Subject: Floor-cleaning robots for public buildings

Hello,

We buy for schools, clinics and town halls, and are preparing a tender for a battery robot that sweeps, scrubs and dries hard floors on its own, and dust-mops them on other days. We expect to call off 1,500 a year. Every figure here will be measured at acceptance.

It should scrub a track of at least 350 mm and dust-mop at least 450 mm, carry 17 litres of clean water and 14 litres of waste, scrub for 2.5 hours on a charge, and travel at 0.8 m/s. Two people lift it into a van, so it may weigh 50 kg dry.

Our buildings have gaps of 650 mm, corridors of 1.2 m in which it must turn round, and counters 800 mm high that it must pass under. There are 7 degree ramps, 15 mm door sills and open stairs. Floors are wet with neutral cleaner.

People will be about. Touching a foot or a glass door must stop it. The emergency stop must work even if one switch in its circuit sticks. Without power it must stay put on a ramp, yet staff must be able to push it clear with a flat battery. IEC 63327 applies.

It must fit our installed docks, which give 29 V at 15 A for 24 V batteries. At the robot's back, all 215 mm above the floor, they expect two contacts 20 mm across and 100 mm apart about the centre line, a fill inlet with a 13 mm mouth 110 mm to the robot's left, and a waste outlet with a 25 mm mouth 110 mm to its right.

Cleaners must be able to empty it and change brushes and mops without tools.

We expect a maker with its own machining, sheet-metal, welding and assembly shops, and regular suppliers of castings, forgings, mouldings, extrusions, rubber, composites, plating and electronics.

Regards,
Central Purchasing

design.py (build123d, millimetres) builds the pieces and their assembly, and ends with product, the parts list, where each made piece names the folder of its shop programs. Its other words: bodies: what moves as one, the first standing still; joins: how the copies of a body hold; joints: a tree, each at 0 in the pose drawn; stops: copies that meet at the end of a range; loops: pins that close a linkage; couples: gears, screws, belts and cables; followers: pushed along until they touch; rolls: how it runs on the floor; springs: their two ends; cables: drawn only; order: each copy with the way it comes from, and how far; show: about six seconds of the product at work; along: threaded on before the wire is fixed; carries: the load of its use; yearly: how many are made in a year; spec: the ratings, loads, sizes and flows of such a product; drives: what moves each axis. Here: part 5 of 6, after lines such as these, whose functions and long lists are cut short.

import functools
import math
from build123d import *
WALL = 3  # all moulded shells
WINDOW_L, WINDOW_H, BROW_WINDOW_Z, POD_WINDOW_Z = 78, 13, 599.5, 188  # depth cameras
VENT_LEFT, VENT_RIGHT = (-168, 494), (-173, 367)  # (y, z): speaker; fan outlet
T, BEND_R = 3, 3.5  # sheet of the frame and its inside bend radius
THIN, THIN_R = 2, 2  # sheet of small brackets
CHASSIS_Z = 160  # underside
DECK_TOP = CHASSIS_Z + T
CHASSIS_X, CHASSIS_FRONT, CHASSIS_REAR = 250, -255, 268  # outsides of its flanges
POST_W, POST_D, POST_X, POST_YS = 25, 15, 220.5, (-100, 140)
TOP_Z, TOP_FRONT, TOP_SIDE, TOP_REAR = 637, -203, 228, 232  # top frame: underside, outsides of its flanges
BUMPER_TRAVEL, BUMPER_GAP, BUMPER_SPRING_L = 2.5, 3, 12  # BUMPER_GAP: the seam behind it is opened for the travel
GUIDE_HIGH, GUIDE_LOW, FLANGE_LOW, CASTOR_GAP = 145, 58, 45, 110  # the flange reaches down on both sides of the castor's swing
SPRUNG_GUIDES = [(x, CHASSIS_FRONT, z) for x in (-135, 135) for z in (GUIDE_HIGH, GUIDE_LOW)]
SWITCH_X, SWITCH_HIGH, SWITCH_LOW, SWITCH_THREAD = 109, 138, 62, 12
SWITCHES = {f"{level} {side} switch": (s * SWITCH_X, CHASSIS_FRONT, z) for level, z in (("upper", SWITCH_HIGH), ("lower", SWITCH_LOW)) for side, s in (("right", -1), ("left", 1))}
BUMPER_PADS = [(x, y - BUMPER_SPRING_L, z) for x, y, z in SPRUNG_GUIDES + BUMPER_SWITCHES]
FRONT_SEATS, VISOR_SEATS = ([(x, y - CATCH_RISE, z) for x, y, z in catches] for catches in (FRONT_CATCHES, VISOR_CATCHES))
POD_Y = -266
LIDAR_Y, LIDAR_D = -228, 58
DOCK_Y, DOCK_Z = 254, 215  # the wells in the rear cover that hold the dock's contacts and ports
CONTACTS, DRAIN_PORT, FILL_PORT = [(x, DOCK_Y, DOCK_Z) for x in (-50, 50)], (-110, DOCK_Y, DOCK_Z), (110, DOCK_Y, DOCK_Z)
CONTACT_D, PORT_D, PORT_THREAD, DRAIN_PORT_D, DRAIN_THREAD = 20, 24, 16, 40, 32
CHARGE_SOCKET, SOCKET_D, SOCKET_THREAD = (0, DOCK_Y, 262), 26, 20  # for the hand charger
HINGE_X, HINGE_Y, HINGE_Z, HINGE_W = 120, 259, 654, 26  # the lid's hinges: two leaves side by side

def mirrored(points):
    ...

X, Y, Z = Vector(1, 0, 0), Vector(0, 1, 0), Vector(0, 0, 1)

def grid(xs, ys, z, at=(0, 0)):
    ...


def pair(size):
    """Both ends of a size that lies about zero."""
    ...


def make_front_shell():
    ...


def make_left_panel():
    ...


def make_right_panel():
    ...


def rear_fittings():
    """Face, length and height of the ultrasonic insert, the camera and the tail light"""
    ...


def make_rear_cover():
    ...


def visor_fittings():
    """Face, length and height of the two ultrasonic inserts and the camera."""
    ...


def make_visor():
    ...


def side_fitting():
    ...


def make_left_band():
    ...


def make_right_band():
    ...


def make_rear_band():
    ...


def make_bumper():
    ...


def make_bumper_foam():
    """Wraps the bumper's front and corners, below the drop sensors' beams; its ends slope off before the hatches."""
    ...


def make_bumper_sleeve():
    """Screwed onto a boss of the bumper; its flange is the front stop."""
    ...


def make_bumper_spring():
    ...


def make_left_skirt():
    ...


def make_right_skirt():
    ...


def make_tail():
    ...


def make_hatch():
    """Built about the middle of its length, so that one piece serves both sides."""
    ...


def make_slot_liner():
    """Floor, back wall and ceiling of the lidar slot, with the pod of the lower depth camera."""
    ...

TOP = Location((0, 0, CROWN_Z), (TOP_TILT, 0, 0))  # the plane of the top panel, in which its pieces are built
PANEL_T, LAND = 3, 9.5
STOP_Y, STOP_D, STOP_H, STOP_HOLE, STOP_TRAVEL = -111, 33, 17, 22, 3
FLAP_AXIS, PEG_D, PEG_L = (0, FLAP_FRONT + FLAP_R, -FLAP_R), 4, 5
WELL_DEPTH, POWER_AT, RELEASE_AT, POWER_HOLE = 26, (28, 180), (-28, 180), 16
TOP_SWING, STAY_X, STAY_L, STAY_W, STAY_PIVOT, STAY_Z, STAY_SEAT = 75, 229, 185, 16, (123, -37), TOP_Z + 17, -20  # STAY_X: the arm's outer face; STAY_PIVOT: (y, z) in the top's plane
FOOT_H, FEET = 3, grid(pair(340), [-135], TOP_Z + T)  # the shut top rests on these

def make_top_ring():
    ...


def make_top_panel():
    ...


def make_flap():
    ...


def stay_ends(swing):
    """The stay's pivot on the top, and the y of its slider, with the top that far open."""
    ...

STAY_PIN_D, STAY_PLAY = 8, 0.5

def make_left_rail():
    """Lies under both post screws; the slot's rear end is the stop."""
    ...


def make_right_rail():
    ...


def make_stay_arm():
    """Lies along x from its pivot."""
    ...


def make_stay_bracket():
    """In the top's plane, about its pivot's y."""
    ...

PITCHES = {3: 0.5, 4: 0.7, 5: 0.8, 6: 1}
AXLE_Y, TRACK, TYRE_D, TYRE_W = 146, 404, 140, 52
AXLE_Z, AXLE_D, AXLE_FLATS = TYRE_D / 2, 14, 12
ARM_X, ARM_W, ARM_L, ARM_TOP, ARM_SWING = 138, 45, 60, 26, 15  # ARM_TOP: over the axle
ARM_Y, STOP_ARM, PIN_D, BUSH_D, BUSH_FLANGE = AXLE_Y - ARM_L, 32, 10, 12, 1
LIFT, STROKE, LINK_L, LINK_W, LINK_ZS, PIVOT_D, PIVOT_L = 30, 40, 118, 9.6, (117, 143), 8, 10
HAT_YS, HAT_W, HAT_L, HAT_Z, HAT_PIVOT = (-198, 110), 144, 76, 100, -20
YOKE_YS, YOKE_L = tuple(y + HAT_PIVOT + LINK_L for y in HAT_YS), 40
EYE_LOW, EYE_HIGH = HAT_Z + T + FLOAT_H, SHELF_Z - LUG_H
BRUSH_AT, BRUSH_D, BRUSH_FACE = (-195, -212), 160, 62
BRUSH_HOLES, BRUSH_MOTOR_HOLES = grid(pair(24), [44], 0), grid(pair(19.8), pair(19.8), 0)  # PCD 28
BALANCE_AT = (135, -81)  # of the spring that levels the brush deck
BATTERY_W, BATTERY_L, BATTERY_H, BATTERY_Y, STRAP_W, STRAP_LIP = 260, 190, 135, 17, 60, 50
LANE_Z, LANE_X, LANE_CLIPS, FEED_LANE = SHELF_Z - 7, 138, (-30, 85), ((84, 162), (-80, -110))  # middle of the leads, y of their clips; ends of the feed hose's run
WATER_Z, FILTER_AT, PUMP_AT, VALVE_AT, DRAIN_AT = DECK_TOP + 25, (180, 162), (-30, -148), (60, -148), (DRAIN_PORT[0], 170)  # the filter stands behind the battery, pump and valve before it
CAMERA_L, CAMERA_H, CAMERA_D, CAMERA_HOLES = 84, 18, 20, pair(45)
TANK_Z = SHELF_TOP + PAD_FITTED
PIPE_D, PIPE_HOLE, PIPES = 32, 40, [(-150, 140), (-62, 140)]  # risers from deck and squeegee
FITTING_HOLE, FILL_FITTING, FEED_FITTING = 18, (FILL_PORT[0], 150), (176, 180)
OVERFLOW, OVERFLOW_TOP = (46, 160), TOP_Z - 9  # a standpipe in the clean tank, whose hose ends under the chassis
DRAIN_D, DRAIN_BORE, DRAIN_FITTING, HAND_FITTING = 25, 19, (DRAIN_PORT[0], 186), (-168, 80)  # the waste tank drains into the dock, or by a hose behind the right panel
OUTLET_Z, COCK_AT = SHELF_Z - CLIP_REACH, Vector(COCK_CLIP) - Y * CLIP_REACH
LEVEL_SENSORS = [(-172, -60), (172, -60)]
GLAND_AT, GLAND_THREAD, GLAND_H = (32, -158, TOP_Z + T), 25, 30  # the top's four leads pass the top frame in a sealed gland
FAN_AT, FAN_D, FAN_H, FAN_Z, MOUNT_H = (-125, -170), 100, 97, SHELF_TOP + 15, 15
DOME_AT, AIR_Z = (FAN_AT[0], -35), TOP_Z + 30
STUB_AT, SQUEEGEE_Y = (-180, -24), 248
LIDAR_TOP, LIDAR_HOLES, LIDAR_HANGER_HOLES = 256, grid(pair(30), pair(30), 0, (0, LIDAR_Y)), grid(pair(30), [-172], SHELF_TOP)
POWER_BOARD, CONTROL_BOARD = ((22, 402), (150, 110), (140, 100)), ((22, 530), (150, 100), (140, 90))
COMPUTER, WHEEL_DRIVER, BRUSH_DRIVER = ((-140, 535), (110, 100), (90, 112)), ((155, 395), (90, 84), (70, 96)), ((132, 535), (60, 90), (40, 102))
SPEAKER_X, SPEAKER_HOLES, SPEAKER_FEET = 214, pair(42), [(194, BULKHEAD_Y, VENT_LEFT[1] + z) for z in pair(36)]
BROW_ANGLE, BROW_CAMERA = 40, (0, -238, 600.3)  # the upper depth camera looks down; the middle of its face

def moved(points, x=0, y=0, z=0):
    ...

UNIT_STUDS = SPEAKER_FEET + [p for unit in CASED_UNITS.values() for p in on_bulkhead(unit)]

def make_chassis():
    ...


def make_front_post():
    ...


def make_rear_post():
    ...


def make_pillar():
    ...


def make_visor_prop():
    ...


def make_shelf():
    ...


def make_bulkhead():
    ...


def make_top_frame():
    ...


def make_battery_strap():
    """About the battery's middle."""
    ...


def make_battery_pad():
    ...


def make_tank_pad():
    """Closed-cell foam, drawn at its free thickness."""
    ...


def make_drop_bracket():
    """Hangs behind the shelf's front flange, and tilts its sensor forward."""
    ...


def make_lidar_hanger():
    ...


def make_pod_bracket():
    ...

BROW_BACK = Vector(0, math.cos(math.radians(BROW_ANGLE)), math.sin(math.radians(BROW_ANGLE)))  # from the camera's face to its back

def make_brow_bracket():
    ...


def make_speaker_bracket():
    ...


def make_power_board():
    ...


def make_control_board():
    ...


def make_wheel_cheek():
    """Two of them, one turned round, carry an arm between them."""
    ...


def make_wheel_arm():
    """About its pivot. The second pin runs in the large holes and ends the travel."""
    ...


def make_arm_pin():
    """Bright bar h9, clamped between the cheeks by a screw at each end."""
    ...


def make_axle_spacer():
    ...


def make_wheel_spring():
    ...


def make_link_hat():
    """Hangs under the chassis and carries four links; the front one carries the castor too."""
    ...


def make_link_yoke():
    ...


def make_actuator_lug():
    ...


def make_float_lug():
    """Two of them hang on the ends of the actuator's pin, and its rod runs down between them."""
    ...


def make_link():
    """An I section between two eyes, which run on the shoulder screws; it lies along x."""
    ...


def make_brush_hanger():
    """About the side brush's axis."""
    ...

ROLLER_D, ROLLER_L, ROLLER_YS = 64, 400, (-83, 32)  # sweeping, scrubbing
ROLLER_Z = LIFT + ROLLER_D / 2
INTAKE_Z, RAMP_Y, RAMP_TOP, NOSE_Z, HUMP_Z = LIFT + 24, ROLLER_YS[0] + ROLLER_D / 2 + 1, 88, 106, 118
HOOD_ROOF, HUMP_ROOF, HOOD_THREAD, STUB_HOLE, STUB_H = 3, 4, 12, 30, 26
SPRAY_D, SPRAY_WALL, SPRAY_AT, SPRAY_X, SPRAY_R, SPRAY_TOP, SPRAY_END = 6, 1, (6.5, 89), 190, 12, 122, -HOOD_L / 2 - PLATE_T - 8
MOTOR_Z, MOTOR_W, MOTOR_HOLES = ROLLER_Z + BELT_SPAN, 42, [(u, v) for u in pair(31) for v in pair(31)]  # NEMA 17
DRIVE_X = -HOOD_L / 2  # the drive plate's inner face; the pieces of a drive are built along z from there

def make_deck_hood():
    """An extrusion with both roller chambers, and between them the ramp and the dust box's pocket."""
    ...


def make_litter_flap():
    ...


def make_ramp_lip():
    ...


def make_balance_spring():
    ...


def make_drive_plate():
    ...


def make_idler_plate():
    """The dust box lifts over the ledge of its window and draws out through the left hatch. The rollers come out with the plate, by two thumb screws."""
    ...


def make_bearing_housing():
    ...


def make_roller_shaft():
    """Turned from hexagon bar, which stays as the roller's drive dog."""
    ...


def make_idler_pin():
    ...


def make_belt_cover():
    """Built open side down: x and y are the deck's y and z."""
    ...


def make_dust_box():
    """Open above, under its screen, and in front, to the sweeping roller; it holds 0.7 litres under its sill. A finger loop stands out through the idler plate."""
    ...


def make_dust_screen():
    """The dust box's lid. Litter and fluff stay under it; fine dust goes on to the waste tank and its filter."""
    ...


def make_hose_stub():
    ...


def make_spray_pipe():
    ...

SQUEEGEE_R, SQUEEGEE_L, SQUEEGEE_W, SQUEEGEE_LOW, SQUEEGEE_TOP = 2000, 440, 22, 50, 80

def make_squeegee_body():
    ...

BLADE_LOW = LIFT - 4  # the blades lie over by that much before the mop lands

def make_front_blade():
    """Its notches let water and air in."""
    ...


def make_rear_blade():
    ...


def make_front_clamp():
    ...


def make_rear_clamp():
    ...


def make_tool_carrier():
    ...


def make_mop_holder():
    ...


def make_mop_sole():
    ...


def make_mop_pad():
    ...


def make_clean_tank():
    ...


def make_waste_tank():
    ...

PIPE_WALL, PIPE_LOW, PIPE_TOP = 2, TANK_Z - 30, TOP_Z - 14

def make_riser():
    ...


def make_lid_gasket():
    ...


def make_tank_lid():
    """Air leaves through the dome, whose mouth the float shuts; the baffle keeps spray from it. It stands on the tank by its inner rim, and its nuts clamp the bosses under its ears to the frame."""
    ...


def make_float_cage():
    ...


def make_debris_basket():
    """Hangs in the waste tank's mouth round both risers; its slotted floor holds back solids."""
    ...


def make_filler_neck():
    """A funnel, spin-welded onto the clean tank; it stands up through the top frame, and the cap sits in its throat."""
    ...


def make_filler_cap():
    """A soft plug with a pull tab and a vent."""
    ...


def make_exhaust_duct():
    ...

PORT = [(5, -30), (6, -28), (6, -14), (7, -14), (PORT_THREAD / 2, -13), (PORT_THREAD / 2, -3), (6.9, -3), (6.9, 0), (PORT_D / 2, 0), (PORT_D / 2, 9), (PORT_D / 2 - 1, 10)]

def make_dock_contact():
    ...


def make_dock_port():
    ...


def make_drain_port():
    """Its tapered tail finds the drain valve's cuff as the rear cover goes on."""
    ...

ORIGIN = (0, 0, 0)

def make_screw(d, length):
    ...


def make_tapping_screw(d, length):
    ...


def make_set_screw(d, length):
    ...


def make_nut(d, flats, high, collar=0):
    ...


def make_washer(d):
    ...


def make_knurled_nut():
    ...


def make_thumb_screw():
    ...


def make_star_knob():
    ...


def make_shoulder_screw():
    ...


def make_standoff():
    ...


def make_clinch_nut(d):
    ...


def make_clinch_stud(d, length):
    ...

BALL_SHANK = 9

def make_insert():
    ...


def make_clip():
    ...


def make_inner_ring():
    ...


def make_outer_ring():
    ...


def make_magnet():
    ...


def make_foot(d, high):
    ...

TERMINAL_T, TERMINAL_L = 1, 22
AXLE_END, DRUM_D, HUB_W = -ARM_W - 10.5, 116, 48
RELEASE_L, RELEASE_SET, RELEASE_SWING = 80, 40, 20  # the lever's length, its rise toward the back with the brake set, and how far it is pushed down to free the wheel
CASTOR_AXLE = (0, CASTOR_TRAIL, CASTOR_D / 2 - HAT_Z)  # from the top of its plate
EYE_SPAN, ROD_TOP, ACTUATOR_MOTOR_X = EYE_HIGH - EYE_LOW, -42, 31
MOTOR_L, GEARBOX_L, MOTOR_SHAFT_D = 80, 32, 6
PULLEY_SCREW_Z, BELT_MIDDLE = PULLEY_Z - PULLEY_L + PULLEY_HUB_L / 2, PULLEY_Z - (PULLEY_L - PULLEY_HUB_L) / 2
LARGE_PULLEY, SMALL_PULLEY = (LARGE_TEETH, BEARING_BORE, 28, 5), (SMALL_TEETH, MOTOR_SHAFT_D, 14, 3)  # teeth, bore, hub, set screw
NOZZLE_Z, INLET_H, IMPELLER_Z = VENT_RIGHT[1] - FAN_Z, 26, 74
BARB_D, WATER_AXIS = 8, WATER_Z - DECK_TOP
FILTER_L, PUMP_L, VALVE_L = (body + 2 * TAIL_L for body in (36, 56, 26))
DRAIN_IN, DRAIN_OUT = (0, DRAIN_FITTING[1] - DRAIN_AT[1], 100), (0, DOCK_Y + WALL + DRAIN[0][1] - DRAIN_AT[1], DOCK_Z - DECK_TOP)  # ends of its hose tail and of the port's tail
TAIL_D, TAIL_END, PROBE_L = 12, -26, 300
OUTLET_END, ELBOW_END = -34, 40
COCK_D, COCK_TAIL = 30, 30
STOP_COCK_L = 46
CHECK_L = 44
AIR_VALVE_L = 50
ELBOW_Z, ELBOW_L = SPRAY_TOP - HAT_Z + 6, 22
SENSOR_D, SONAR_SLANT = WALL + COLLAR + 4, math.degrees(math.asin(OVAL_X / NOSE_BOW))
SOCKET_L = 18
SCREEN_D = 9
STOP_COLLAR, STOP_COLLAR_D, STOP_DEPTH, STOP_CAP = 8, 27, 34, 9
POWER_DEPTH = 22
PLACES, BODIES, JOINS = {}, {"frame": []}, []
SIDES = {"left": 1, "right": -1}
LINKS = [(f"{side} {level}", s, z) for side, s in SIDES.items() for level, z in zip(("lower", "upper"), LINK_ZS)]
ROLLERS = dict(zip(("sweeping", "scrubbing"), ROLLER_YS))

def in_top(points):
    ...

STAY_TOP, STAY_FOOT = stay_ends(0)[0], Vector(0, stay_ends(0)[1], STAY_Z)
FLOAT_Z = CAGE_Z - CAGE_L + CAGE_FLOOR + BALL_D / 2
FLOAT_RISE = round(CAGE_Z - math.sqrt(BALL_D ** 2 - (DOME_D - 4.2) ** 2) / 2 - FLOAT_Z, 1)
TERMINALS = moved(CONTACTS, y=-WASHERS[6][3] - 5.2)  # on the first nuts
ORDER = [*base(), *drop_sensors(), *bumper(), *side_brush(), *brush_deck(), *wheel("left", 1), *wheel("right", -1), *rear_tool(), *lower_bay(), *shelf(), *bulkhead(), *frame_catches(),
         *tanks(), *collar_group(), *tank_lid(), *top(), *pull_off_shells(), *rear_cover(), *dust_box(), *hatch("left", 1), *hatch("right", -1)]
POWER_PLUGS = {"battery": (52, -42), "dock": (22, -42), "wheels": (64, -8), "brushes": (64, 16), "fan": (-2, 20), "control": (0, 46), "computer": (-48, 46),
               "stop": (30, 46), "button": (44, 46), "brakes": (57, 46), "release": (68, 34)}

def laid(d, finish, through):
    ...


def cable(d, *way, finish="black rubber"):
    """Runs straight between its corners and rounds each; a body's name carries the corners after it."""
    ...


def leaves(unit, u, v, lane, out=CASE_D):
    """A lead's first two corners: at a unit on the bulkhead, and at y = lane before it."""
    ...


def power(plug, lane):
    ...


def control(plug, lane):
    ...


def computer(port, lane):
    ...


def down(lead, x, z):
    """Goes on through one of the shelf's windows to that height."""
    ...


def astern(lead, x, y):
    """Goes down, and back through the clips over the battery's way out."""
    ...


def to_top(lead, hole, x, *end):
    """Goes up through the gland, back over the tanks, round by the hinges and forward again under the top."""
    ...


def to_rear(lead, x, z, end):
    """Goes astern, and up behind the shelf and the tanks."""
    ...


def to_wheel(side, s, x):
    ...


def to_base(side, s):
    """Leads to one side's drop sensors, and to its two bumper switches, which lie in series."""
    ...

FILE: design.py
def harness():
    (sonar, _, _), (camera, _, _), (light, _, _) = ((face - Y * (SENSOR_D - 2) - Z * h / 2, l, h) for face, l, h in rear_fittings())
    left, right, lens = (face + Y * SENSOR_D for face, _, _ in visor_fittings())
    side, brow = mirrored([side_fitting() - X * SENSOR_D])[0], Vector(BROW_CAMERA) + BROW_BACK * 14
    on_top = lambda *p: in_top([p])[0]
    chute = lambda x: [(x, -135, 262), (x, -135, 140)]  # through the chassis
    motor_z, battery, pack = MOTOR_Z, power("battery", -170), BATTERY_Y - BATTERY_L / 2
    under_button = lambda x, y: [on_top(x, y + k, -WELL_DEPTH - POWER_DEPTH + 6) for k in (18, 8)]
    # The battery's two plugs are at its left end, where a hand reaches them
    cables = [cable(8, *battery, (battery[0].X, -170, 250), (100, -120, 250), (100, pack, 250), finish="red rubber"),
              cable(3, *down(control("battery", -140), 100, 280), (100, pack, 280))]
    for k, (x, y, z) in enumerate(TERMINALS):
        barrel, lane = Vector(x, y - 2.5, z - TERMINAL_L), 117 + 5 * k
        cables.append(cable(4, *astern([p + X * (2.5 - 5 * k) for p in power("dock", -150 - 6 * k)], lane, 133 + 5 * k), (lane, 133 + 5 * k, 176),
                            (x + 44 * k, 133 + 5 * k, 176), (x + 44 * k, 232, 176), (x, barrel.Y, 176), barrel))
        back = Vector(CHARGE_SOCKET) + Vector(x / 14, WALL - SOCKET_L, 0)
        cables.append(cable(3, back, back - Y * 10, (x * 1.4, 232, 235), (x * 1.4, barrel.Y, 180), (x, barrel.Y, 180), barrel))
    cables += [cable(6, *power("wheels", -165), *leaves(WHEEL_DRIVER, -20, 35, -165)[::-1], finish="red rubber"), to_wheel("left", 1, -6), to_wheel("right", -1, -25),
               cable(4, *power("brakes", -158), *leaves(WHEEL_DRIVER, -10, -35, -158)[::-1]),
               cable(5, *power("brushes", -175), *leaves(BRUSH_DRIVER, -18, -38, -175)[::-1], finish="red rubber"),
               cable(5, *power("fan", FAN_AT[1]), (FAN_AT[0] + FAN_D / 2, FAN_AT[1], POWER_BOARD[0][1] + POWER_PLUGS["fan"][1]), finish="red rubber"),
               cable(5, *power("control", -150), *control("supply", -150)[::-1]), cable(4, *power("computer", -160), *computer(0, -160)[::-1]),
               cable(4, *control("computer", -152), *leaves(COMPUTER, 30, 42, -152)[::-1]),
               cable(4, *control("drivers", -158), *leaves(BRUSH_DRIVER, 0, 38, -158)[::-1]), cable(4, *leaves(BRUSH_DRIVER, 18, 38, -160), *leaves(WHEEL_DRIVER, 30, 35, -160)[::-1]),
               cable(5, *down(leaves(BRUSH_DRIVER, 0, -38, -182), 132, 285), (-112, -150, 285), *chute(-112), "deck", (-104, -112, motor_z), (-104, ROLLER_YS[0], motor_z), (DRIVE_X + MOTOR_L, ROLLER_YS[0], motor_z)),
               cable(5, *down(leaves(BRUSH_DRIVER, 18, -38, -182), 150, 292), (-102, -150, 292), *chute(-102), "deck", (-96, -75, 135), (-65, -30, 130), (-65, ROLLER_YS[1], motor_z), (DRIVE_X + MOTOR_L + GEARBOX_L, ROLLER_YS[1], motor_z)),
               cable(4, *down(control("side brush", -186), -40, 270), *chute(-124), (-150, BRUSH_AT[1], 140), (BRUSH_AT[0] + 17.5, BRUSH_AT[1], 140)),
               cable(4, *down(control("deck lift", -144), 44, 262), (ACTUATOR_MOTOR_X, -128, 240), (ACTUATOR_MOTOR_X, -128, 178), "deck actuator", (ACTUATOR_MOTOR_X, YOKE_YS[0], 178), (ACTUATOR_MOTOR_X, YOKE_YS[0], EYE_HIGH - 100)),
               cable(4, *astern(control("tool lift", -178), 127, 180), (127, 180, 184), (70, 200, 184), "rear tool actuator", (ACTUATOR_MOTOR_X, YOKE_YS[1], 178), (ACTUATOR_MOTOR_X, YOKE_YS[1], EYE_HIGH - 100)),
               cable(4, *down(control("pump", -150), 52, 302), (*PUMP_AT, 302), (*PUMP_AT, DECK_TOP + 88)),
               cable(4, *control("water valve", VALVE_AT[1]), (*VALVE_AT, DECK_TOP + 64)),
               cable(4, *astern(control("drain valve", -186), 112, 130), (112, 130, 192), (DRAIN_AT[0] + 20, 133, 192)),
               cable(4, *astern(control("squeegee air valve", -150), 132, 185), (90, 185, 285), (PIPES[1][0] + 16, 185, 285)),
               cable(4, *astern(control("deck air valve", -144), 137, 191), (90, 185, 292), (-30, 185, 292), (-30, 215, 280), (PIPES[0][0], 215, 280), (PIPES[0][0], PIPES[0][1] + 54, 280)),
               *to_base("left", 1), *to_base("right", -1)]
    for (x, y), name, window, lane in zip(LEVEL_SENSORS, ("waste level", "clean level"), (-34, 110), (-156, -190)):
        cables.append(cable(3, *down(control(name, lane), window, 306), (x, -120, 306), (x, y, 306), (x, y, TANK_Z - 14)))
    return cables + [
        cable(3, *control("left sonar", -170), (left.X, -170, left.Z), left), cable(3, *control("right sonar", -180), (-70, -180, right.Z), (-100, -184, right.Z), (right.X, -192, right.Z), right),
        cable(3, *control("side sonar", -146), (-60, -146, 606), (-205, -135, 606), (-237.5, -122, 565), (-237.5, -84, 565), (-213, -70, 575), (-213, side[1], side[2]), side),
        cable(3, *to_rear(control("rear sonar", -172), 156, 268, sonar)), cable(3, *to_rear(control("light", -166), 160, 268, light)), cable(4, *to_rear(computer(3, -190), 164.5, 274, camera + X * 3)),
        cable(4, *computer(4, -185), (0, -185, lens.Z), lens), cable(4, *computer(5, -212), (-62, -222, 560), (-62, brow.Y, brow.Z), brow - X * CAMERA_L / 2),
        cable(4, *down(computer(1, -178), -40, 280), (-40, LIDAR_Y, 280), (0, LIDAR_Y, 280), (0, LIDAR_Y, LIDAR_TOP)),
        cable(4, *down(computer(6, -165), 74, POD_WINDOW_Z), (74, POD_Y + 14, POD_WINDOW_Z), (CAMERA_L / 2, POD_Y + 14, POD_WINDOW_Z)),
        cable(3, *computer(2, -195), (150, -195, VENT_LEFT[1]), (150, *VENT_LEFT), (SPEAKER_X - 28, *VENT_LEFT)),
        cable(4, *to_top(computer(7, -168), 2, 46, (46, 120, TOP_Z + 36), on_top(46, 120, -PANEL_T - SCREEN_D))),
        cable(3, *to_top(power("stop", -158), 1, 14, (14, 150, TOP_Z + 24), (14, STOP_Y + 50, TOP_Z + 18), on_top(0, STOP_Y, -STOP_DEPTH - 14), on_top(0, STOP_Y, -STOP_DEPTH))),
        cable(3, *to_top(power("button", -164), 3, POWER_AT[0], *under_button(*POWER_AT))),
        cable(3, *to_top(power("release", -170), 0, 21, (RELEASE_AT[0], HINGE_Y - 38, TOP_Z + 36), *under_button(*RELEASE_AT)))]


def lift_hose(tool, spigot, sweep, pipe):
    """Ribbed polyurethane suction hose, which bends on one diameter: one even S from a tool's spigot to its air valve, long enough for the lowered tool. Its cuffs push on by hand."""
    line = Edge.make_spline([spigot, *sweep, (*pipe, PIPE_LOW - AIR_VALVE_L)], tangents=[Z, Z], scale=False)
    return laid(PIPE_D + 4, "grey plastic", [("frame" if k else tool, line @ (k / 6), line % (k / 6)) for k in range(7)])


def hoses():
    tail, port = TANK_Z + TAIL_END, DOCK_Y + WALL + PORT[0][1]
    water = lambda *way, bore=BARB_D: cable(bore + 4, *way, finish="clear")
    line = [Vector(x + k, y, WATER_Z) for (x, y), length in ((FILTER_AT, -FILTER_L), (PUMP_AT, PUMP_L), (VALVE_AT, VALVE_L)) for k in pair(length)]  # their tails, in the water's order
    cock, (x, y), (rear, front), loop = tail - STOP_COCK_L, HAND_FITTING, FEED_LANE, (POST_YS[0] + 28, DECK_TOP + 19)
    drain_hose = water((x, y - ELBOW_END, OUTLET_Z), (x, loop[0], OUTLET_Z), (COCK_AT.X, *loop), (COCK_AT.X, COCK_AT.Y, loop[1]), COCK_AT - Z * COCK_TAIL, bore=DRAIN_D)  # corrugated, 380 long
    return [water((*FEED_FITTING, cock), (*FEED_FITTING, cock - 16), line[0] + Vector(34, 0, 48), line[0] + X * 34, line[0]),
            water(line[1], (*rear, WATER_Z), (*rear, LANE_Z), (*front, LANE_Z), (*front, 245), line[2] - X * 20, line[2]), water(*line[3:5]),
            water(line[5], line[5] + X * 30, (178, -118, WATER_Z), "deck", (178, -118, HAT_Z + ELBOW_Z), (SPRAY_X, -60, HAT_Z + ELBOW_Z), (SPRAY_X, SPRAY_AT[0] - ELBOW_L, HAT_Z + ELBOW_Z)),
            water((FILL_PORT[0], port - CHECK_L, DOCK_Z), (*FILL_FITTING, DOCK_Z), (*FILL_FITTING, tail), bore=TAIL_D),
            water((*DRAIN_FITTING, TANK_Z + OUTLET_END), (*DRAIN_FITTING, DECK_TOP + DRAIN_IN[2]), bore=DRAIN_D),
            drain_hose,
            cable(PIPE_D + 4, (*OVERFLOW, OVERFLOW_TOP - PIPE_TOP + PIPE_LOW), (*OVERFLOW, CHASSIS_Z - 8), finish="grey plastic"),
            lift_hose("deck", (*STUB_AT, HUMP_Z + STUB_H), [(-184, -17, 174), (-193, 12, 200), (-196, 51, 202), (-186, 84, 192), (-162, 125, 207)], PIPES[0]),
            lift_hose("rear tool", (0, SQUEEGEE_Y, SQUEEGEE_TOP + 44), [(-5, 246, 163), (-27, 234, 189), (-51, 211, 197), (-63, 179, 200), (-63, 149, 221)], PIPES[1])]


# ---------------------------------------------------------------- what is made, and what is bought
BLUE, GLOSS, BLACK, GREY = "#a9c1dc paint", "#0a0a0b plastic", "#161617 plastic", "grey plastic"
STEEL, STRONG_STEEL, ZINC, SHEET_ALU, ALU, INOX = "steel DC01", "mild steel S235", "zinc steel", "aluminium 5052-H32", "aluminium", "stainless steel"
MADE = {
    "Front shell": ("PC-ABS", BLUE),
    "Left panel": ("PC-ABS", BLUE),
    "Right panel": ("PC-ABS", BLUE),
    "Rear cover": ("PC-ABS", BLUE),
    "Top ring": ("PC-ABS", BLUE),
    "Visor": ("PC", GLOSS),
    "Left band": ("PC-ABS", GLOSS),
    "Right band": ("PC-ABS", GLOSS),
    "Rear band": ("PC-ABS", GLOSS),
    "Top panel": ("acrylic", GLOSS),
    "Flap": ("PC-ABS", GLOSS),
    "Bumper": ("PC-ABS", BLACK),
    "Left skirt": ("ABS", BLACK),
    "Right skirt": ("ABS", BLACK),
    "Tail": ("ABS", BLACK),
    "Hatch": ("ABS", BLACK),
    "Slot liner": ("ABS", BLACK),
    "Chassis": (STEEL, ZINC),
    "Wheel cheek": (STRONG_STEEL, ZINC),
    "Wheel arm": (STRONG_STEEL, ZINC),
    "Link hat": (STEEL, ZINC),
    "Link yoke": (STEEL, ZINC),
    "Actuator lug": (STEEL, ZINC),
    "Brush hanger": (STEEL, ZINC),
    "Shelf": (SHEET_ALU, ALU),
    "Bulkhead": (SHEET_ALU, ALU),
    "Top frame": (SHEET_ALU, ALU),
    "Tool carrier": ("stainless steel 304", INOX),
    "Drive plate": (SHEET_ALU, ALU),
    "Idler plate": (SHEET_ALU, ALU),
    "Battery strap": (STEEL, ZINC),
    "Lidar hanger": (STEEL, ZINC),
    "Pod bracket": (STEEL, ZINC),
    "Brow bracket": (STEEL, ZINC),
    "Speaker bracket": (STEEL, ZINC),
    "Front post": ("aluminium 6063-T6", ALU),
    "Rear post": ("aluminium 6063-T6", ALU),
    "Deck hood": ("aluminium 6063-T6", ALU),
    "Arm pin": ("stainless steel 303", INOX),
    "Axle spacer": ("aluminium 6061-T6", ALU),
    "Bearing housing": ("aluminium 6061-T6", ALU),
    "Roller shaft": ("stainless steel 303", INOX),
    "Idler pin": ("stainless steel 303", INOX),
    "Hose stub": ("aluminium 6061-T6", ALU),
    "Dock contact": ("brass C360", "nickel"),
    "Dock port": ("acetal (POM)", BLACK),
    "Wheel spring": ("spring steel", ZINC),
    "Spray pipe": ("stainless steel 304", INOX),
    "Link": ("PA6-GF30", BLACK),
    "Belt cover": ("ABS", BLACK),
    "Dust box": ("PP", GREY),
    "Squeegee body": ("PP-GF30", BLACK),
    "Mop holder": ("ABS", BLACK),
    "Mop sole": ("ABS", BLACK),
    "Mop pad": ("felt", "#a9a8d4 felt"),
    "Front blade": ("rubber NR", "black rubber"),
    "Rear blade": ("rubber NR", "black rubber"),
    "Front clamp": ("stainless steel 304", INOX),
    "Rear clamp": ("stainless steel 304", INOX),
    "Clean tank": ("HDPE", "white plastic"),
    "Waste tank": ("HDPE", GREY),
    "Riser": ("PVC", GREY),
    "Tank lid": ("ABS", GREY),
    "Lid gasket": ("foam", "black foam"),
    "Float cage": ("PP", "white plastic"),
    "Debris basket": ("PP", GREY),
    "Filler cap": ("TPE", "blue rubber"),
    "Exhaust duct": ("TPE", "black rubber"),
    "Power board": ("FR4", "green plastic"),
    "Control board": ("FR4", "green plastic"),
    "Float lug": (STEEL, ZINC),
    "Left rail": (STEEL, ZINC),
    "Right rail": (STEEL, ZINC),
    "Stay arm": (STEEL, ZINC),
    "Stay bracket": (STEEL, ZINC),
    "Pillar": ("aluminium 6061-T6", ALU),
    "Visor prop": ("aluminium 6061-T6", ALU),
    "Battery pad": ("foam", "black foam"),
    "Tank pad": ("foam", "black foam"),
    "Bumper sleeve": ("stainless steel 303", INOX),
    "Bumper spring": ("spring steel", ZINC),
    "Balance spring": ("spring steel", ZINC),
    "Drop bracket": (STEEL, ZINC),
    "Litter flap": ("rubber EPDM", "black rubber"),
    "Ramp lip": ("rubber EPDM", "black rubber"),
    "Drain port": ("acetal (POM)", BLACK),
    "Filler neck": ("HDPE", "white plastic"),
    "Dust screen": ("PP", GREY),
    "Bumper foam": ("foam", "black foam"),
}


def thread(d, start, end, pitch=None, male=False):
    return {"male": male, "d": d, "pitch": pitch or PITCHES[d], "from": list(start), "to": list(end)}


def stud(d, z0, z1, pitch=None):
    return [thread(d, (0, 0, z0), (0, 0, z1), pitch, male=True)]


def tapped(d, points, z0, z1, pitch=None):
    return [thread(d, (*p[:2], z0), (*p[:2], z1), pitch) for p in points]


def set_screw_hole(bore, hub, screw):
    return [thread(screw, (0, bore / 2, PULLEY_SCREW_Z), (0, hub / 2, PULLEY_SCREW_Z))]


def bought(name, material, finish, grams, threads=None, **words):
    return {"bought": name, "material": material, "finish": finish, "grams": grams, **({"threads": threads} if threads else {}), **words}


HUB_MOTOR = "5.5 inch brushless hub motor 24 V 150 W, 5 N m, with 1024-line encoder, tyre and spring-applied brake 6 N m, 24 V 8 W, with a latching hand release"
CASTOR = "swivel castor, top plate 77 x 67, 75 x 32 polyurethane, 75 kg"
ACTUATOR = "electric linear actuator 24 V, 300 N, 10 mm/s, stroke 40, self-locking, with end switches"
GEAR_MOTOR = "sealed gear motor 36 mm, 24 V 1 A, 27:1, 200 rpm, 0.9 N m, shaft with a flat and a groove"
SWEEPING_MOTOR = "brushless motor 42 mm, 24 V 63 W, 3000 rpm, 0.2 N m, with Hall sensors"
SCRUBBING_MOTOR = "brushless motor 42 mm, 24 V 63 W, with Hall sensors and 3:1 planetary gearbox, 1000 rpm, 0.54 N m"
FAN = "brushless suction fan 24 V 200 W, 15 kPa, sealed motor with its driver"
STOP_BUTTON = "emergency stop button 22 mm, 33 mm low head, twist release, 3 NC"
BEARING = "stainless sealed ball bearing S6900-2RS, 10 x 22 x 6"
EDGE_STRIP = "edge protection strip for 3 mm sheet, cut to length"
SWITCH = "sealed plunger limit switch, M12 bush, 1 NC, 24 V, opens at 0.5 mm, travel 5 mm"
HINGE = "cranked torque hinge, 3.5 N m"
A2 = {"material": "stainless steel A2", "finish": INOX}  # screws that stand in the water
BOUGHT = {
    "Screw M3x5": {"bought": "ISO7380 M3x5"},
    "Screw M3x6": {"bought": "ISO7380 M3x6"},
    "Screw M3x8": {"bought": "ISO7380 M3x8", **A2},
    "Screw M4x8": {"bought": "ISO7380 M4x8"},
    "Screw M4x10": {"bought": "ISO7380 M4x10"},
    "Screw M4x12": {"bought": "ISO7380 M4x12"},
    "Screw M4x40": {"bought": "ISO7380 M4x40", **A2},
    "Screw M5x8": {"bought": "ISO7380 M5x8"},
    "Screw M5x10": {"bought": "ISO7380 M5x10"},
    "Screw M5x12": {"bought": "ISO7380 M5x12"},
    "Screw M5x16": {"bought": "ISO7380 M5x16"},
    "Screw M5x25": {"bought": "ISO7380 M5x25"},
    "Screw M5x35": {"bought": "ISO7380 M5x35"},
    "Screw M6x16": {"bought": "ISO7380 M6x16"},
    "Tapping screw 2.9x9.5": {"bought": "TAPPING 2.9x9.5"},
    "Tapping screw 4.2x13": {"bought": "TAPPING 4.2x13"},
    "Tapping screw 4.2x19": {"bought": "TAPPING 4.2x19"},
    "Set screw M3x4": {"bought": "ISO4026 M3x4"},
    "Set screw M5x8": {"bought": "ISO4026 M5x8"},
    "Lock nut M4": {"bought": "ISO10511 M4"},
    "Lock nut M5": {"bought": "ISO7040 M5"},
    "Lock nut M6": {"bought": "ISO7040 M6"},
    "Nut M6": {"bought": "ISO4032 M6"},
    "Axle nut": {"bought": "ISO4035 M14x1.5"},
    "Port nut": {"bought": "ISO4035 M16x1.5"},
    "Washer M4": {"bought": "ISO7089 M4"},
    "Washer M6": {"bought": "ISO7089 M6"},
    "Knurled nut": {"bought": "DIN466 M5"},
    "Insert": {"bought": "INSERT M5x8"},
    "Retaining clip": {"bought": "DIN6799 8"},
    "Bearing inner ring": bought(BEARING, "stainless steel 420", INOX, 3.5),
    "Bearing outer ring": bought(BEARING, "stainless steel 420", INOX, 6),
    "Magnet": {"bought": "MAGNET 10x3"},
    "Bump stop": {"bought": "FOOT 10x3"},
    "Thumb screw M4x12": bought("knurled thumb screw M4 x 12, with collar, head 16 x 9.5", "stainless steel 303", INOX, 8.7, stud(4, 0, -12)),
    "Star knob M5x10": bought("star knob 25, M5x10 stud, DIN 6336", "PA6 on a steel stud", BLACK, 7.8, stud(5, 0, -10)),
    "Shoulder screw": bought("shoulder screw 8 x 10, M6, ISO 7379, stainless", "stainless steel 304", INOX, 11.1, stud(6, -2.6, -11)),
    "Standoff": {"bought": "STANDOFF M3x12"},
    "Clinch nut M4": {"bought": "CLINCH M4"},
    "Clinch nut M5": {"bought": "CLINCH M5"},
    "Stud M4x12": {"bought": "STUD M4x12"},
    "Stud M5x8": {"bought": "STUD M5x8"},
    "Stud M5x12": {"bought": "STUD M5x12"},
    "Stud M5x16": {"bought": "STUD M5x16"},
    "Stud M5x25": {"bought": "STUD M5x25"},
    "Stay screw": bought("slotted pan head screw with shoulder 8 x 3, M6, DIN 923", "stainless steel 304", INOX, 6, stud(6, -1.5, -9)),
    "Spring pin": bought("slotted pin 8 x 24, heavy duty, ISO 8752", "stainless spring steel", INOX, 5.5),
    "Ball stud": bought("ball stud 6 mm with a 4.2 mm thread-forming shank", "steel", ZINC, 3, stud(4.2, 0, -BALL_SHANK, -1.4)),
    "Short catch": bought("grommet catch for a 6 mm ball stud, 10 mm hole, grip 3, pull-out 40 N", "rubber EPDM", "black rubber", 1.2),
    "Long catch": bought("grommet catch for a 6 mm ball stud, 10 mm hole, grip 25, pull-out 40 N", "rubber EPDM", "black rubber", 2),
    "Edge strip 60x50": bought(EDGE_STRIP, "rubber EPDM", "black rubber", 3.5),
    "Edge strip 90x50": bought(EDGE_STRIP, "rubber EPDM", "black rubber", 4.5),
    "Edge strip 36x40": bought(EDGE_STRIP, "rubber EPDM", "black rubber", 2.4),
    "Edge strip 26x64": bought(EDGE_STRIP, "rubber EPDM", "black rubber", 2.9),
    "Edge strip 144x64": bought(EDGE_STRIP, "rubber EPDM", "black rubber", 6.7),
    "Edge strip 52x86": bought("edge sealing strip for 3 mm sheet, with a 7 mm bead on top, cut to length", "rubber EPDM", "black rubber", 12),
    "Cable clip": bought("self-adhesive flat cable clamp, 60 wide", "PA6", BLACK, 2.5),
    "Hose clip": bought("self-adhesive clip for 12 mm hose", "PA6", BLACK, 1),
    "Cable gland": bought("cable gland M25 x 1.5, nylon, IP68, with a slit seal for 4 cables of 3 to 4 mm", "PA6 and rubber", GREY, 20, stud(GLAND_THREAD, -0.5, -10, 1.5)),
    "Gland nut": bought("panel nut M25x1.5", "PA6", GREY, 2.8, tapped(GLAND_THREAD, [ORIGIN], 0, 6, 1.5)),
    "Bush": bought("flanged plain bush 10 x 12 x 7, flange 18, plastic", "filled PA6 with solid lubricant", GREY, 0.6),
    "Buffer": bought("rubber buffer 20 x 15, one stud M6 x 10", "rubber on a steel stud", "black rubber", 11, stud(6, 0, -10)),
    "Spring guide": bought("rubber buffer 25 x 15, tapped M5", "rubber on a steel plate", "black rubber", 13, tapped(5, [ORIGIN], 0, 6)),
    "Isolator": bought("rubber buffer mount 15 x 15 M4, stud 10 mm and tapped hole", "rubber between steel plates", "black rubber", 7.6, stud(4, 0, -10) + tapped(4, [ORIGIN], MOUNT_H, MOUNT_H - 5)),
    "Hub motor stator": bought(HUB_MOTOR, "steel and copper", "steel", 1250, stud(AXLE_D, -ARM_W + 2, AXLE_END, 1.5)),
    "Hub motor brake": bought(HUB_MOTOR, "steel and copper", "steel", 320),
    "Hub motor release": bought(HUB_MOTOR, "steel", "red paint", 42),
    "Hub motor rotor": bought(HUB_MOTOR, "aluminium, steel and magnets", "black paint", 750),
    "Hub motor bearing": bought(HUB_MOTOR, "bearing steel", "steel", 30),
    "Tyre": bought(HUB_MOTOR, "rubber", "black rubber", 270),
    "Castor plate": bought(CASTOR, "steel", ZINC, 170),
    "Castor fork": bought(CASTOR, "steel", "black paint", 190),
    "Castor wheel": bought(CASTOR, "polyurethane on nylon", BLACK, 130),
    "Actuator case": bought(ACTUATOR, "aluminium and steel", ALU, 380),
    "Actuator rod": bought(ACTUATOR, "stainless steel 304", INOX, 60),
    "Gear motor": bought(GEAR_MOTOR, "steel and zinc", "steel", 367, tapped(3, BRUSH_MOTOR_HOLES, 0, 7)),
    "Gear motor shaft": bought(GEAR_MOTOR, "steel C45", "steel", 11),
    "Side brush": bought("side brush 160, nylon tufts, snap-on hub for a flatted 8 mm shaft", "PA6", BLACK, 90),
    "Sweeping motor": bought(SWEEPING_MOTOR, "steel, aluminium and copper", "black paint", 620, tapped(3, MOTOR_HOLES, 0, 6)),
    "Sweeping motor shaft": bought(SWEEPING_MOTOR, "steel C45", "steel", 10),

    "Scrubbing motor": bought(SCRUBBING_MOTOR, "steel, aluminium and copper", "black paint", 850, tapped(3, MOTOR_HOLES, 0, 6)),
    "Scrubbing motor shaft": bought(SCRUBBING_MOTOR, "steel C45", "steel", 10),
    "Large pulley": bought("HTD 3M pulley, 40 teeth, bore 10, one set screw", "aluminium 6061", ALU, 45, set_screw_hole(*LARGE_PULLEY[1:])),
    "Small pulley": bought("HTD 3M pulley, 20 teeth, bore 6, one set screw", "aluminium 6061", ALU, 10.6, set_screw_hole(*SMALL_PULLEY[1:])),
    "Belt": bought("timing belt round-tooth 3 mm, 9 wide, endless, 213 long, 71 teeth", "rubber", "black rubber", 4.2, flexible=True),
    "Sweeping roller": bought("sweeping roller 64 x 400, nylon bristles in a PP core, hexagon drive 13", "PP", BLACK, 320),
    "Scrubbing roller": bought("scrubbing roller 64 x 400, microfibre sleeve on a PP core, hexagon drive 13", "PP", "white plastic", 380),
    "Fan": bought(FAN, "aluminium, steel and copper", ALU, 850),
    "Fan impeller": bought(FAN, "aluminium", ALU, 70),
    "Air hose": bought("moulded elbow hose, bore 30, with push-on cuffs for 32 mm", "rubber EPDM", "black rubber", 110),
    "Air filter": bought("washable wet and dry air filter cartridge 76 x 67, pleated, dust class M", "polyester felt and rubber", "white felt", 45),
    "Hose clamp": bought("worm-drive hose clamp 25 to 40, 9 wide, DIN 3017", "stainless steel 304", INOX, 12),
    "Cable grommet": bought("cable grommet for a 14 mm hole in 3 mm sheet, bore 10", "rubber EPDM", "black rubber", 1),
    "Water filter": bought("in-line mesh water filter, 8 mm hose tails", "PP", "white plastic", 70),
    "Pump": bought("diaphragm pump 24 V 10 W, 0.6 L/min, 8 mm hose tails", "PP and steel", BLACK, 280),
    "Water valve": bought("solenoid water valve 24 V 4 W, closed at rest, 8 mm hose tails", "PP and copper", BLACK, 100),
    "Drain valve": bought("motorised angle ball valve DN20, 24 V 3 W, returns shut, 25 mm hose tail to a push-fit cuff", "PP and rubber EPDM", "blue plastic", 290),
    "Waste outlet": bought("flush tank connector, 32 mm grommet to 25 mm hose", "PP", "white plastic", 12),
    "Outlet elbow": bought("flush tank elbow, 32 mm grommet to 25 mm hose", "PP", "white plastic", 22),
    "Drain cock": bought("quarter-turn ball cock DN20, 25 mm hose tail", "PP", GREY, 40),
    "Pipe clip": bought("stand-off pipe clip 30, tapped M5", "PP", BLACK, 7, tapped(5, [ORIGIN], 0, -12)),
    "Stop cock": bought("quarter-turn stop cock, 8 mm push-fit to 8 mm hose tail", "acetal (POM) and rubber EPDM", "white plastic", 14),
    "Small grommet": bought("tank grommet for an 18 mm hole, bore 12", "rubber EPDM", "black rubber", 3),
    "Large grommet": bought("tank grommet for a 40 mm hole, bore 32", "rubber EPDM", "black rubber", 8),
    "Large tail": bought("barbed tank connector, 12 mm grommet to 12 mm hose", "PP", "white plastic", 3),
    "Small tail": bought("barbed tank connector, 12 mm grommet to 8 mm hose", "PP", "white plastic", 3),
    "Check valve": bought("non-return valve, 12 mm push-fit to 12 mm hose tail", "acetal (POM) and rubber EPDM", "white plastic", 14),
    "Air valve": bought("motorised flap valve 32 mm, 24 V 3 W, open at rest, with a cuff", "PP and rubber EPDM", BLACK, 130),
    "Relief valve": bought("vacuum relief valve, opens at 8 kPa, for a 30 mm hole", "rubber EPDM and PP", BLACK, 18),
    "Level sensor": bought("capacitive level probe 5 V, 12 x 300", "PP", BLACK, 35),
    "Float": bought("hollow float ball 40", "PP", "white plastic", 8),
    "Pipe cap": bought("push-in end cap, 6 mm tube", "acetal (POM)", BLACK, 2),
    "Pipe elbow": bought("push-in elbow, 6 mm tube to hose", "acetal (POM)", BLACK, 6),
    "Battery": bought("lithium iron phosphate battery 24 V 40 Ah 960 Wh, with protection board, thermistor and a charge-counting gauge on CAN", "cells in an ABS case", "blue plastic", 9000),
    "Lidar": bought("planar lidar 5 V 2 W, 25 m", "PC", GLOSS, 130, tapped(3, moved(LIDAR_HOLES, y=-LIDAR_Y), 0, -6)),
    "Depth camera": bought("time-of-flight depth camera, USB, 5 V 2.5 W", "aluminium and glass", GLOSS, 60, tapped(3, [(x, 0) for x in CAMERA_HOLES], -CAMERA_D, 6 - CAMERA_D)),
    "Front sonar": bought("ultrasonic sensor 5 V, slanted face, in a rubber sleeve", "rubber and ABS", BLACK, 18),
    "Sonar": bought("ultrasonic sensor 5 V, in a rubber sleeve", "rubber and ABS", BLACK, 18),
    "Camera": bought("wide-angle camera, USB, 5 V 1 W, in a rubber sleeve", "rubber and glass", "#20242c plastic", 10),
    "Tail light": bought("LED tail light 24 V 1 W, in a rubber sleeve", "rubber and PC", "red plastic", 22),
    "Drop sensor": bought("infrared drop sensor 5 V, narrow beam, distance 100 to 800 mm as a voltage", "ABS", BLACK, 8, tapped(3, [(x, 0) for x in pair(20)], 0, -7)),
    "Bumper switch": bought(SWITCH, "PBT and brass", BLACK, 18, stud(SWITCH_THREAD, 0.5, 8, 1)),
    "Switch plunger": bought(SWITCH, "stainless steel 303", INOX, 5),
    "Switch nut": bought("panel nut M12x1", "brass", "nickel", 1.5, tapped(SWITCH_THREAD, [ORIGIN], 0, 3, 1)),
    "Ring terminal": bought("crimp ring terminal M6, 4 to 6 mm2", "copper", "tin", 2.5),
    "Charge socket": bought("sealed panel socket M20, 2 poles, 30 V 15 A", "brass and PA6", "nickel", 28, stud(SOCKET_THREAD, -0.5, -12, 1)),
    "Socket nut": bought("panel nut M20x1", "brass", "nickel", 4, tapped(SOCKET_THREAD, [ORIGIN], 0, 3, 1)),
    "Drain port nut": bought("panel nut M32x1.5", "PA6", BLACK, 5, tapped(DRAIN_THREAD, [ORIGIN], 0, 7, 1.5)),
    "Speaker": bought("full-range loudspeaker 52 x 52, 8 ohm, 5 W", "steel and ferrite", "steel", 90, tapped(3, grid(SPEAKER_HOLES, SPEAKER_HOLES, 0), 0, T)),
    "Computer": bought("fanless navigation computer 12 V 15 W, with inertial unit, mobile data and Wi-Fi", "aluminium", ALU, 450),
    "Wheel driver": bought("dual hub motor servo driver 24 V, 2 x 15 A, CAN", "aluminium", ALU, 320),
    "Brush driver": bought("dual brushless motor driver 24 V, 2 x 8 A, CAN", "aluminium", ALU, 200),
    "Screen": bought("touch screen 15.6 inch, 12 V 8 W", "glass", GLOSS, 700),
    "Stop button body": bought(STOP_BUTTON, "PA6", "red plastic", 30, stud(STOP_HOLE, -0.5, -13, 1.5)),
    "Stop button head": bought(STOP_BUTTON, "PA6", "red plastic", 9),
    "Stop button nut": bought("panel nut M22x1.5", "PA6", BLACK, 3, tapped(STOP_HOLE, [ORIGIN], 0, 5, 1.5)),
    "Power button": bought("short latching push button 16 mm, 24 V 5 A", "stainless steel 304", INOX, 14, stud(POWER_HOLE, -0.5, -12, 1)),
    "Release button": bought("short momentary push button 16 mm, 2 NO, 24 V 3 A", "stainless steel 304", INOX, 14, stud(POWER_HOLE, -0.5, -12, 1)),
    "Button nut": bought("panel nut M16x1", "brass", "nickel", 3, tapped(POWER_HOLE, [ORIGIN], 0, 3, 1)),
    "Fixed leaf": bought(HINGE, "zinc", "black paint", 55),
    "Moving leaf": bought(HINGE, "zinc", "black paint", 60),
}


# ---------------------------------------------------------------- how it moves
def joint(name, on, at, axis, span=None, kind="hinge", moves=None, **words):
    return {"name": name, "type": kind, "on": on, "moves": moves or name, "at": [round(v, 4) for v in Vector(at)], "axis": list(Vector(axis)), **({"range": list(span)} if span else {}), **words}


def drive(name, fixed, moving, rated, peak, speed, brake=False):
    return {"joint": name, "by": [fixed, moving], "rated": rated, "peak": peak, "speed": speed, "brake": brake}


JOINTS, LOOPS, COUPLES, FOLLOWERS, SPRINGS, STOPS, DRIVES = [], [], [], [], [], [], []
STAY_SLOPES = [math.degrees(math.asin((stay_ends(swing)[0].Z - STAY_Z) / STAY_L)) for swing in (0, TOP_SWING)]
STAY_SWING = math.ceil(TOP_SWING + STAY_SLOPES[1] - STAY_SLOPES[0])
for n, (side, s) in enumerate(SIDES.items(), 1):
    x = s * ARM_X
    JOINTS += [joint(f"{side} arm", "frame", (x, ARM_Y, AXLE_Z), X, (0, ARM_SWING)), joint(f"{side} wheel", f"{side} arm", (s * TRACK / 2, AXLE_Y, AXLE_Z), X)]
    JOINTS.append(joint(f"{side} release", f"{side} arm", (x + s * (ARM_W / 2 + 9), AXLE_Y, AXLE_Z), -X, (0, RELEASE_SWING), holds_by=[f"Hub motor stator-{n}", f"Hub motor release-{n}"]))
    SPRINGS.append({"copy": f"Wheel spring-{n}", "from": [f"{side} arm", [x, AXLE_Y, AXLE_Z + ARM_TOP]], "to": ["frame", [x, AXLE_Y, CHASSIS_Z]]})
    STOPS += [{"joint": f"{side} arm", "at": a, "between": [f"Wheel arm-{n}", f"Arm pin-{2 * n}"]} for a in (0, ARM_SWING)]
    JOINTS.append(joint(f"{side} stay", "top", STAY_TOP + X * s * STAY_X, X, (0, STAY_SWING)))
    LOOPS.append({"between": ["frame", f"{side} stay"], "type": "slot", "along": [0, 1, 0], "at": [round(v, 4) for v in STAY_FOOT + X * s * (STAY_X + STAY_PLAY + THIN / 2)], "axis": [1, 0, 0]})
    DRIVES.append(drive(f"{side} wheel", f"Hub motor stator-{n}", f"Hub motor rotor-{n}", 5, 9, 820, brake=True))
# These joints end where the rollers and the blades touch a level floor. The actuators run on to their full stroke: the blades lie over until the mop lands, and the slots leave room for dips
for n, (tool, y, drop) in enumerate(zip(("deck", "rear tool"), YOKE_YS, (LIFT, BLADE_LOW)), 1):
    swing = round(math.degrees(math.asin(drop / LINK_L)), 3)
    tilt = round(math.degrees(math.atan((LINK_L - math.sqrt(LINK_L ** 2 - drop ** 2)) / (EYE_SPAN + drop))), 3)
    for k, (name, s, z) in enumerate(LINKS):
        link, x = f"{tool} {name} link", s * (HAT_W + PIVOT_L) / 2
        JOINTS.append(joint(link, "frame", (x, y - LINK_L, z), X, (-swing, 0)))
        if k:
            LOOPS.append({"between": [link, tool], "at": [x, y, z], "axis": [1, 0, 0]})
        else:
            JOINTS.append(joint(tool, link, (x, y, z), X, (0, swing)))
    JOINTS += [joint(f"{tool} actuator", "frame", (0, y, EYE_HIGH), X, (-tilt, 0)), joint(f"{tool} lift", f"{tool} actuator", (0, y, EYE_LOW), -Z, (0, drop), "slide", f"{tool} rod")]
    LOOPS.append({"between": [f"{tool} rod", tool], "at": [0, y, EYE_LOW], "axis": [1, 0, 0]})
    DRIVES.append(drive(f"{tool} lift", f"Actuator case-{n}", f"Actuator rod-{n}", 300, 450, 10, brake=True))
for n, ((job, y), rated, rpm) in enumerate(zip(ROLLERS.items(), (0.38, 1), (1500, 500)), 1):
    JOINTS += [joint(f"{job} roller", "deck", (DRIVE_X, y, ROLLER_Z), X), joint(f"{job} rotor", "deck", (DRIVE_X, y, MOTOR_Z), X)]
    COUPLES.append({"follows": f"{job} rotor", "drive": f"{job} roller", "between": [f"Small pulley-{n}", f"Large pulley-{n}"], "belt": f"Belt-{n}"})
    DRIVES.append(drive(f"{job} roller", f"{job.title()} motor-1", f"{job.title()} motor shaft-1", rated, 2.5 * rated, 6 * rpm))
JOINTS.append(joint("bumper", "frame", (0, CHASSIS_FRONT, (GUIDE_HIGH + GUIDE_LOW) / 2), Y, (0, BUMPER_TRAVEL), "slide"))
STOPS += [{"joint": "bumper", "at": 0, "between": ["Bumper sleeve-1", "Chassis-1"]}, {"joint": "bumper", "at": BUMPER_TRAVEL, "between": ["Bumper-1", "Chassis-1"]}]
SPRINGS += [{"copy": f"Bumper spring-{n}", "from": ["frame", list(at)], "to": ["bumper", list(pad)]} for n, (at, pad) in enumerate(zip(SPRUNG_GUIDES, BUMPER_PADS), 1)]
SPRINGS.append({"copy": "Balance spring-1", "from": ["deck", [*BALANCE_AT, HAT_Z]], "to": ["frame", [*BALANCE_AT, CHASSIS_Z]]})
for n, (name, at) in enumerate(SWITCHES.items(), 1):
    JOINTS.append(joint(name, "frame", at, Y, (0, 5), "slide"))
    FOLLOWERS.append({"joint": name, "between": [f"Switch plunger-{n}", "Bumper-1"], "toward": -1})
JOINTS += [joint("castor", "frame", (0, HAT_YS[0], HAT_Z - 8), Z), joint("castor wheel", "castor", Vector(0, HAT_YS[0], HAT_Z) + Vector(CASTOR_AXLE), X),
           joint("side brush", "frame", (*BRUSH_AT, BRUSH_FACE), Z), joint("impeller", "frame", (*FAN_AT, FAN_Z + IMPELLER_Z), Z),
           joint("float", "frame", (*DOME_AT, FLOAT_Z), Z, (0, FLOAT_RISE), "slide", holds_by="load"),
           joint("top", "frame", (0, HINGE_Y, HINGE_Z), -X, (0, TOP_SWING), holds_by=["Fixed leaf-1", "Moving leaf-1"]),
           joint("flap", "top", (TOP * Pos(FLAP_AXIS)).position, X, (0, 90), holds_by="hand"),
           joint("stop button", "top", (TOP * Pos(0, STOP_Y, 0)).position, -Plane(TOP).z_dir, (0, STOP_TRAVEL), "slide", holds_by=["Stop button body-1", "Stop button head-1"])]
STOPS += [{"joint": "float", "at": 0, "between": ["Float-1", "Float cage-1"]}, {"joint": "float", "at": FLOAT_RISE, "between": ["Float-1", "Tank lid-1"]},
          {"joint": "top", "at": 0, "between": ["Top ring-1", "Bump stop-3"]}, {"joint": "top", "at": TOP_SWING, "between": ["Stay screw-1", "Left rail-1"]}, {"joint": "flap", "at": 0, "between": ["Flap-1", "Top ring-1"]}]
DRIVES += [drive("side brush", "Gear motor-1", "Gear motor shaft-1", 0.9, 2.5, 1200), drive("impeller", "Fan-1", "Fan impeller-1", 0.08, 0.12, 120000)]


PIECES = {name: {"folder": name.lower().replace(" ", "_"), "material": material, "finish": finish} for name, (material, finish) in MADE.items()}
PIECES["Dock port"]["threads"] = stud(PORT_THREAD, -3, -14, 1.5)
PIECES["Drain port"]["threads"] = stud(DRAIN_THREAD, -3, -14, 1.5)


def placed(name, piece):
    return [place * piece for place in PLACES[name]]


if __name__ == "__main__":
    assembly = Compound(children=[
        *placed("Front shell", make_front_shell()),  # Front shell
        *placed("Left panel", make_left_panel()),  # Left panel
        *placed("Right panel", make_right_panel()),  # Right panel
        *placed("Rear cover", make_rear_cover()),  # Rear cover
        *placed("Top ring", make_top_ring()),  # Top ring
        *placed("Visor", make_visor()),  # Visor
        *placed("Left band", make_left_band()),  # Left band
        *placed("Right band", make_right_band()),  # Right band
        *placed("Rear band", make_rear_band()),  # Rear band
        *placed("Top panel", make_top_panel()),  # Top panel
        *placed("Flap", make_flap()),  # Flap
        *placed("Bumper", make_bumper()),  # Bumper
        *placed("Left skirt", make_left_skirt()),  # Left skirt
        *placed("Right skirt", make_right_skirt()),  # Right skirt
        *placed("Tail", make_tail()),  # Tail
        *placed("Hatch", make_hatch()),  # Hatch
        *placed("Slot liner", make_slot_liner()),  # Slot liner
        *placed("Chassis", make_chassis()),  # Chassis
        *placed("Wheel cheek", make_wheel_cheek()),  # Wheel cheek
        *placed("Wheel arm", make_wheel_arm()),  # Wheel arm
        *placed("Link hat", make_link_hat()),  # Link hat
        *placed("Link yoke", make_link_yoke()),  # Link yoke
        *placed("Actuator lug", make_actuator_lug()),  # Actuator lug
        *placed("Brush hanger", make_brush_hanger()),  # Brush hanger
        *placed("Shelf", make_shelf()),  # Shelf
        *placed("Bulkhead", make_bulkhead()),  # Bulkhead
        *placed("Top frame", make_top_frame()),  # Top frame
        *placed("Tool carrier", make_tool_carrier()),  # Tool carrier
        *placed("Drive plate", make_drive_plate()),  # Drive plate
        *placed("Idler plate", make_idler_plate()),  # Idler plate
        *placed("Battery strap", make_battery_strap()),  # Battery strap
        *placed("Lidar hanger", make_lidar_hanger()),  # Lidar hanger
        *placed("Pod bracket", make_pod_bracket()),  # Pod bracket
        *placed("Brow bracket", make_brow_bracket()),  # Brow bracket
        *placed("Speaker bracket", make_speaker_bracket()),  # Speaker bracket
        *placed("Front post", make_front_post()),  # Front post
        *placed("Rear post", make_rear_post()),  # Rear post
        *placed("Deck hood", make_deck_hood()),  # Deck hood
        *placed("Arm pin", make_arm_pin()),  # Arm pin
        *placed("Axle spacer", make_axle_spacer()),  # Axle spacer
        *placed("Bearing housing", make_bearing_housing()),  # Bearing housing
        *placed("Roller shaft", make_roller_shaft()),  # Roller shaft
        *placed("Idler pin", make_idler_pin()),  # Idler pin
        *placed("Hose stub", make_hose_stub()),  # Hose stub
        *placed("Dock contact", make_dock_contact()),  # Dock contact
        *placed("Dock port", make_dock_port()),  # Dock port
        *placed("Wheel spring", make_wheel_spring()),  # Wheel spring
        *placed("Spray pipe", make_spray_pipe()),  # Spray pipe
        *placed("Link", make_link()),  # Link
        *placed("Belt cover", make_belt_cover()),  # Belt cover
        *placed("Dust box", make_dust_box()),  # Dust box
        *placed("Squeegee body", make_squeegee_body()),  # Squeegee body
        *placed("Mop holder", make_mop_holder()),  # Mop holder
        *placed("Mop sole", make_mop_sole()),  # Mop sole
        *placed("Mop pad", make_mop_pad()),  # Mop pad
        *placed("Front blade", make_front_blade()),  # Front blade
        *placed("Rear blade", make_rear_blade()),  # Rear blade
        *placed("Front clamp", make_front_clamp()),  # Front clamp
        *placed("Rear clamp", make_rear_clamp()),  # Rear clamp
        *placed("Clean tank", make_clean_tank()),  # Clean tank
        *placed("Waste tank", make_waste_tank()),  # Waste tank
        *placed("Riser", make_riser()),  # Riser
        *placed("Tank lid", make_tank_lid()),  # Tank lid
        *placed("Lid gasket", make_lid_gasket()),  # Lid gasket
        *placed("Float cage", make_float_cage()),  # Float cage
        *placed("Debris basket", make_debris_basket()),  # Debris basket
        *placed("Filler cap", make_filler_cap()),  # Filler cap
        *placed("Exhaust duct", make_exhaust_duct()),  # Exhaust duct
        *placed("Power board", make_power_board()),  # Power board
        *placed("Control board", make_control_board()),  # Control board
        *placed("Float lug", make_float_lug()),  # Float lug
        *placed("Left rail", make_left_rail()),  # Left rail
        *placed("Right rail", make_right_rail()),  # Right rail
        *placed("Stay arm", make_stay_arm()),  # Stay arm
        *placed("Stay bracket", make_stay_bracket()),  # Stay bracket
        *placed("Pillar", make_pillar()),  # Pillar
        *placed("Visor prop", make_visor_prop()),  # Visor prop
        *placed("Battery pad", make_battery_pad()),  # Battery pad
        *placed("Tank pad", make_tank_pad()),  # Tank pad
        *placed("Bumper sleeve", make_bumper_sleeve()),  # Bumper sleeve
        *placed("Bumper spring", make_bumper_spring()),  # Bumper spring
        *placed("Balance spring", make_balance_spring()),  # Balance spring
        *placed("Drop bracket", make_drop_bracket()),  # Drop bracket
        *placed("Litter flap", make_litter_flap()),  # Litter flap
        *placed("Ramp lip", make_ramp_lip()),  # Ramp lip
        *placed("Drain port", make_drain_port()),  # Drain port
        *placed("Filler neck", make_filler_neck()),  # Filler neck
        *placed("Dust screen", make_dust_screen()),  # Dust screen
        *placed("Bumper foam", make_bumper_foam()),  # Bumper foam
        *placed("Screw M3x5", make_screw(3, 5)),  # Screw M3x5
        *placed("Screw M3x6", make_screw(3, 6)),  # Screw M3x6
        *placed("Screw M3x8", make_screw(3, 8)),  # Screw M3x8
        *placed("Screw M4x8", make_screw(4, 8)),  # Screw M4x8
        *placed("Screw M4x10", make_screw(4, 10)),  # Screw M4x10
        *placed("Screw M4x12", make_screw(4, 12)),  # Screw M4x12
        *placed("Screw M4x40", make_screw(4, 40)),  # Screw M4x40
        *placed("Screw M5x8", make_screw(5, 8)),  # Screw M5x8
        *placed("Screw M5x10", make_screw(5, 10)),  # Screw M5x10
        *placed("Screw M5x12", make_screw(5, 12)),  # Screw M5x12
        *placed("Screw M5x16", make_screw(5, 16)),  # Screw M5x16
        *placed("Screw M5x25", make_screw(5, 25)),  # Screw M5x25
        *placed("Screw M5x35", make_screw(5, 35)),  # Screw M5x35
        *placed("Screw M6x16", make_screw(6, 16)),  # Screw M6x16
        *placed("Tapping screw 2.9x9.5", make_tapping_screw(2.9, 9.5)),  # Tapping screw 2.9x9.5
        *placed("Tapping screw 4.2x13", make_tapping_screw(4.2, 13)),  # Tapping screw 4.2x13
        *placed("Tapping screw 4.2x19", make_tapping_screw(4.2, 19)),  # Tapping screw 4.2x19
        *placed("Set screw M3x4", make_set_screw(3, 4)),  # Set screw M3x4
        *placed("Set screw M5x8", make_set_screw(5, 8)),  # Set screw M5x8
        *placed("Lock nut M4", make_nut(4, 7, 3.2, 1.8)),  # Lock nut M4
        *placed("Lock nut M5", make_nut(5, 8, 4.7, 1.5)),  # Lock nut M5
        *placed("Lock nut M6", make_nut(6, 10, 5.2, 1.8)),  # Lock nut M6
        *placed("Nut M6", make_nut(6, 10, 5.2)),  # Nut M6
        *placed("Axle nut", make_nut(AXLE_D, 21, 7)),  # Axle nut
        *placed("Port nut", make_nut(PORT_THREAD, 24, 8)),  # Port nut
        *placed("Washer M4", make_washer(4)),  # Washer M4
        *placed("Washer M6", make_washer(6)),  # Washer M6
        *placed("Knurled nut", make_knurled_nut()),  # Knurled nut
        *placed("Insert", make_insert()),  # Insert
        *placed("Retaining clip", make_clip()),  # Retaining clip
        *placed("Bearing inner ring", make_inner_ring()),  # Bearing inner ring
        *placed("Bearing outer ring", make_outer_ring()),  # Bearing outer ring
        *placed("Magnet", make_magnet()),  # Magnet
        *placed("Bump stop", make_foot(10, FOOT_H)),  # Bump stop
        *placed("Thumb screw M4x12", make_thumb_screw()),  # Thumb screw M4x12
        *placed("Star knob M5x10", make_star_knob()),  # Star knob M5x10
        *placed("Shoulder screw", make_shoulder_screw()),  # Shoulder screw
        *placed("Standoff", make_standoff()),  # Standoff
        *placed("Clinch nut M4", make_clinch_nut(4)),  # Clinch nut M4
        *placed("Clinch nut M5", make_clinch_nut(5)),  # Clinch nut M5
        *placed("Stud M4x12", make_clinch_stud(4, 12)),  # Stud M4x12
        *placed("Stud M5x8", make_clinch_stud(5, 8)),  # Stud M5x8
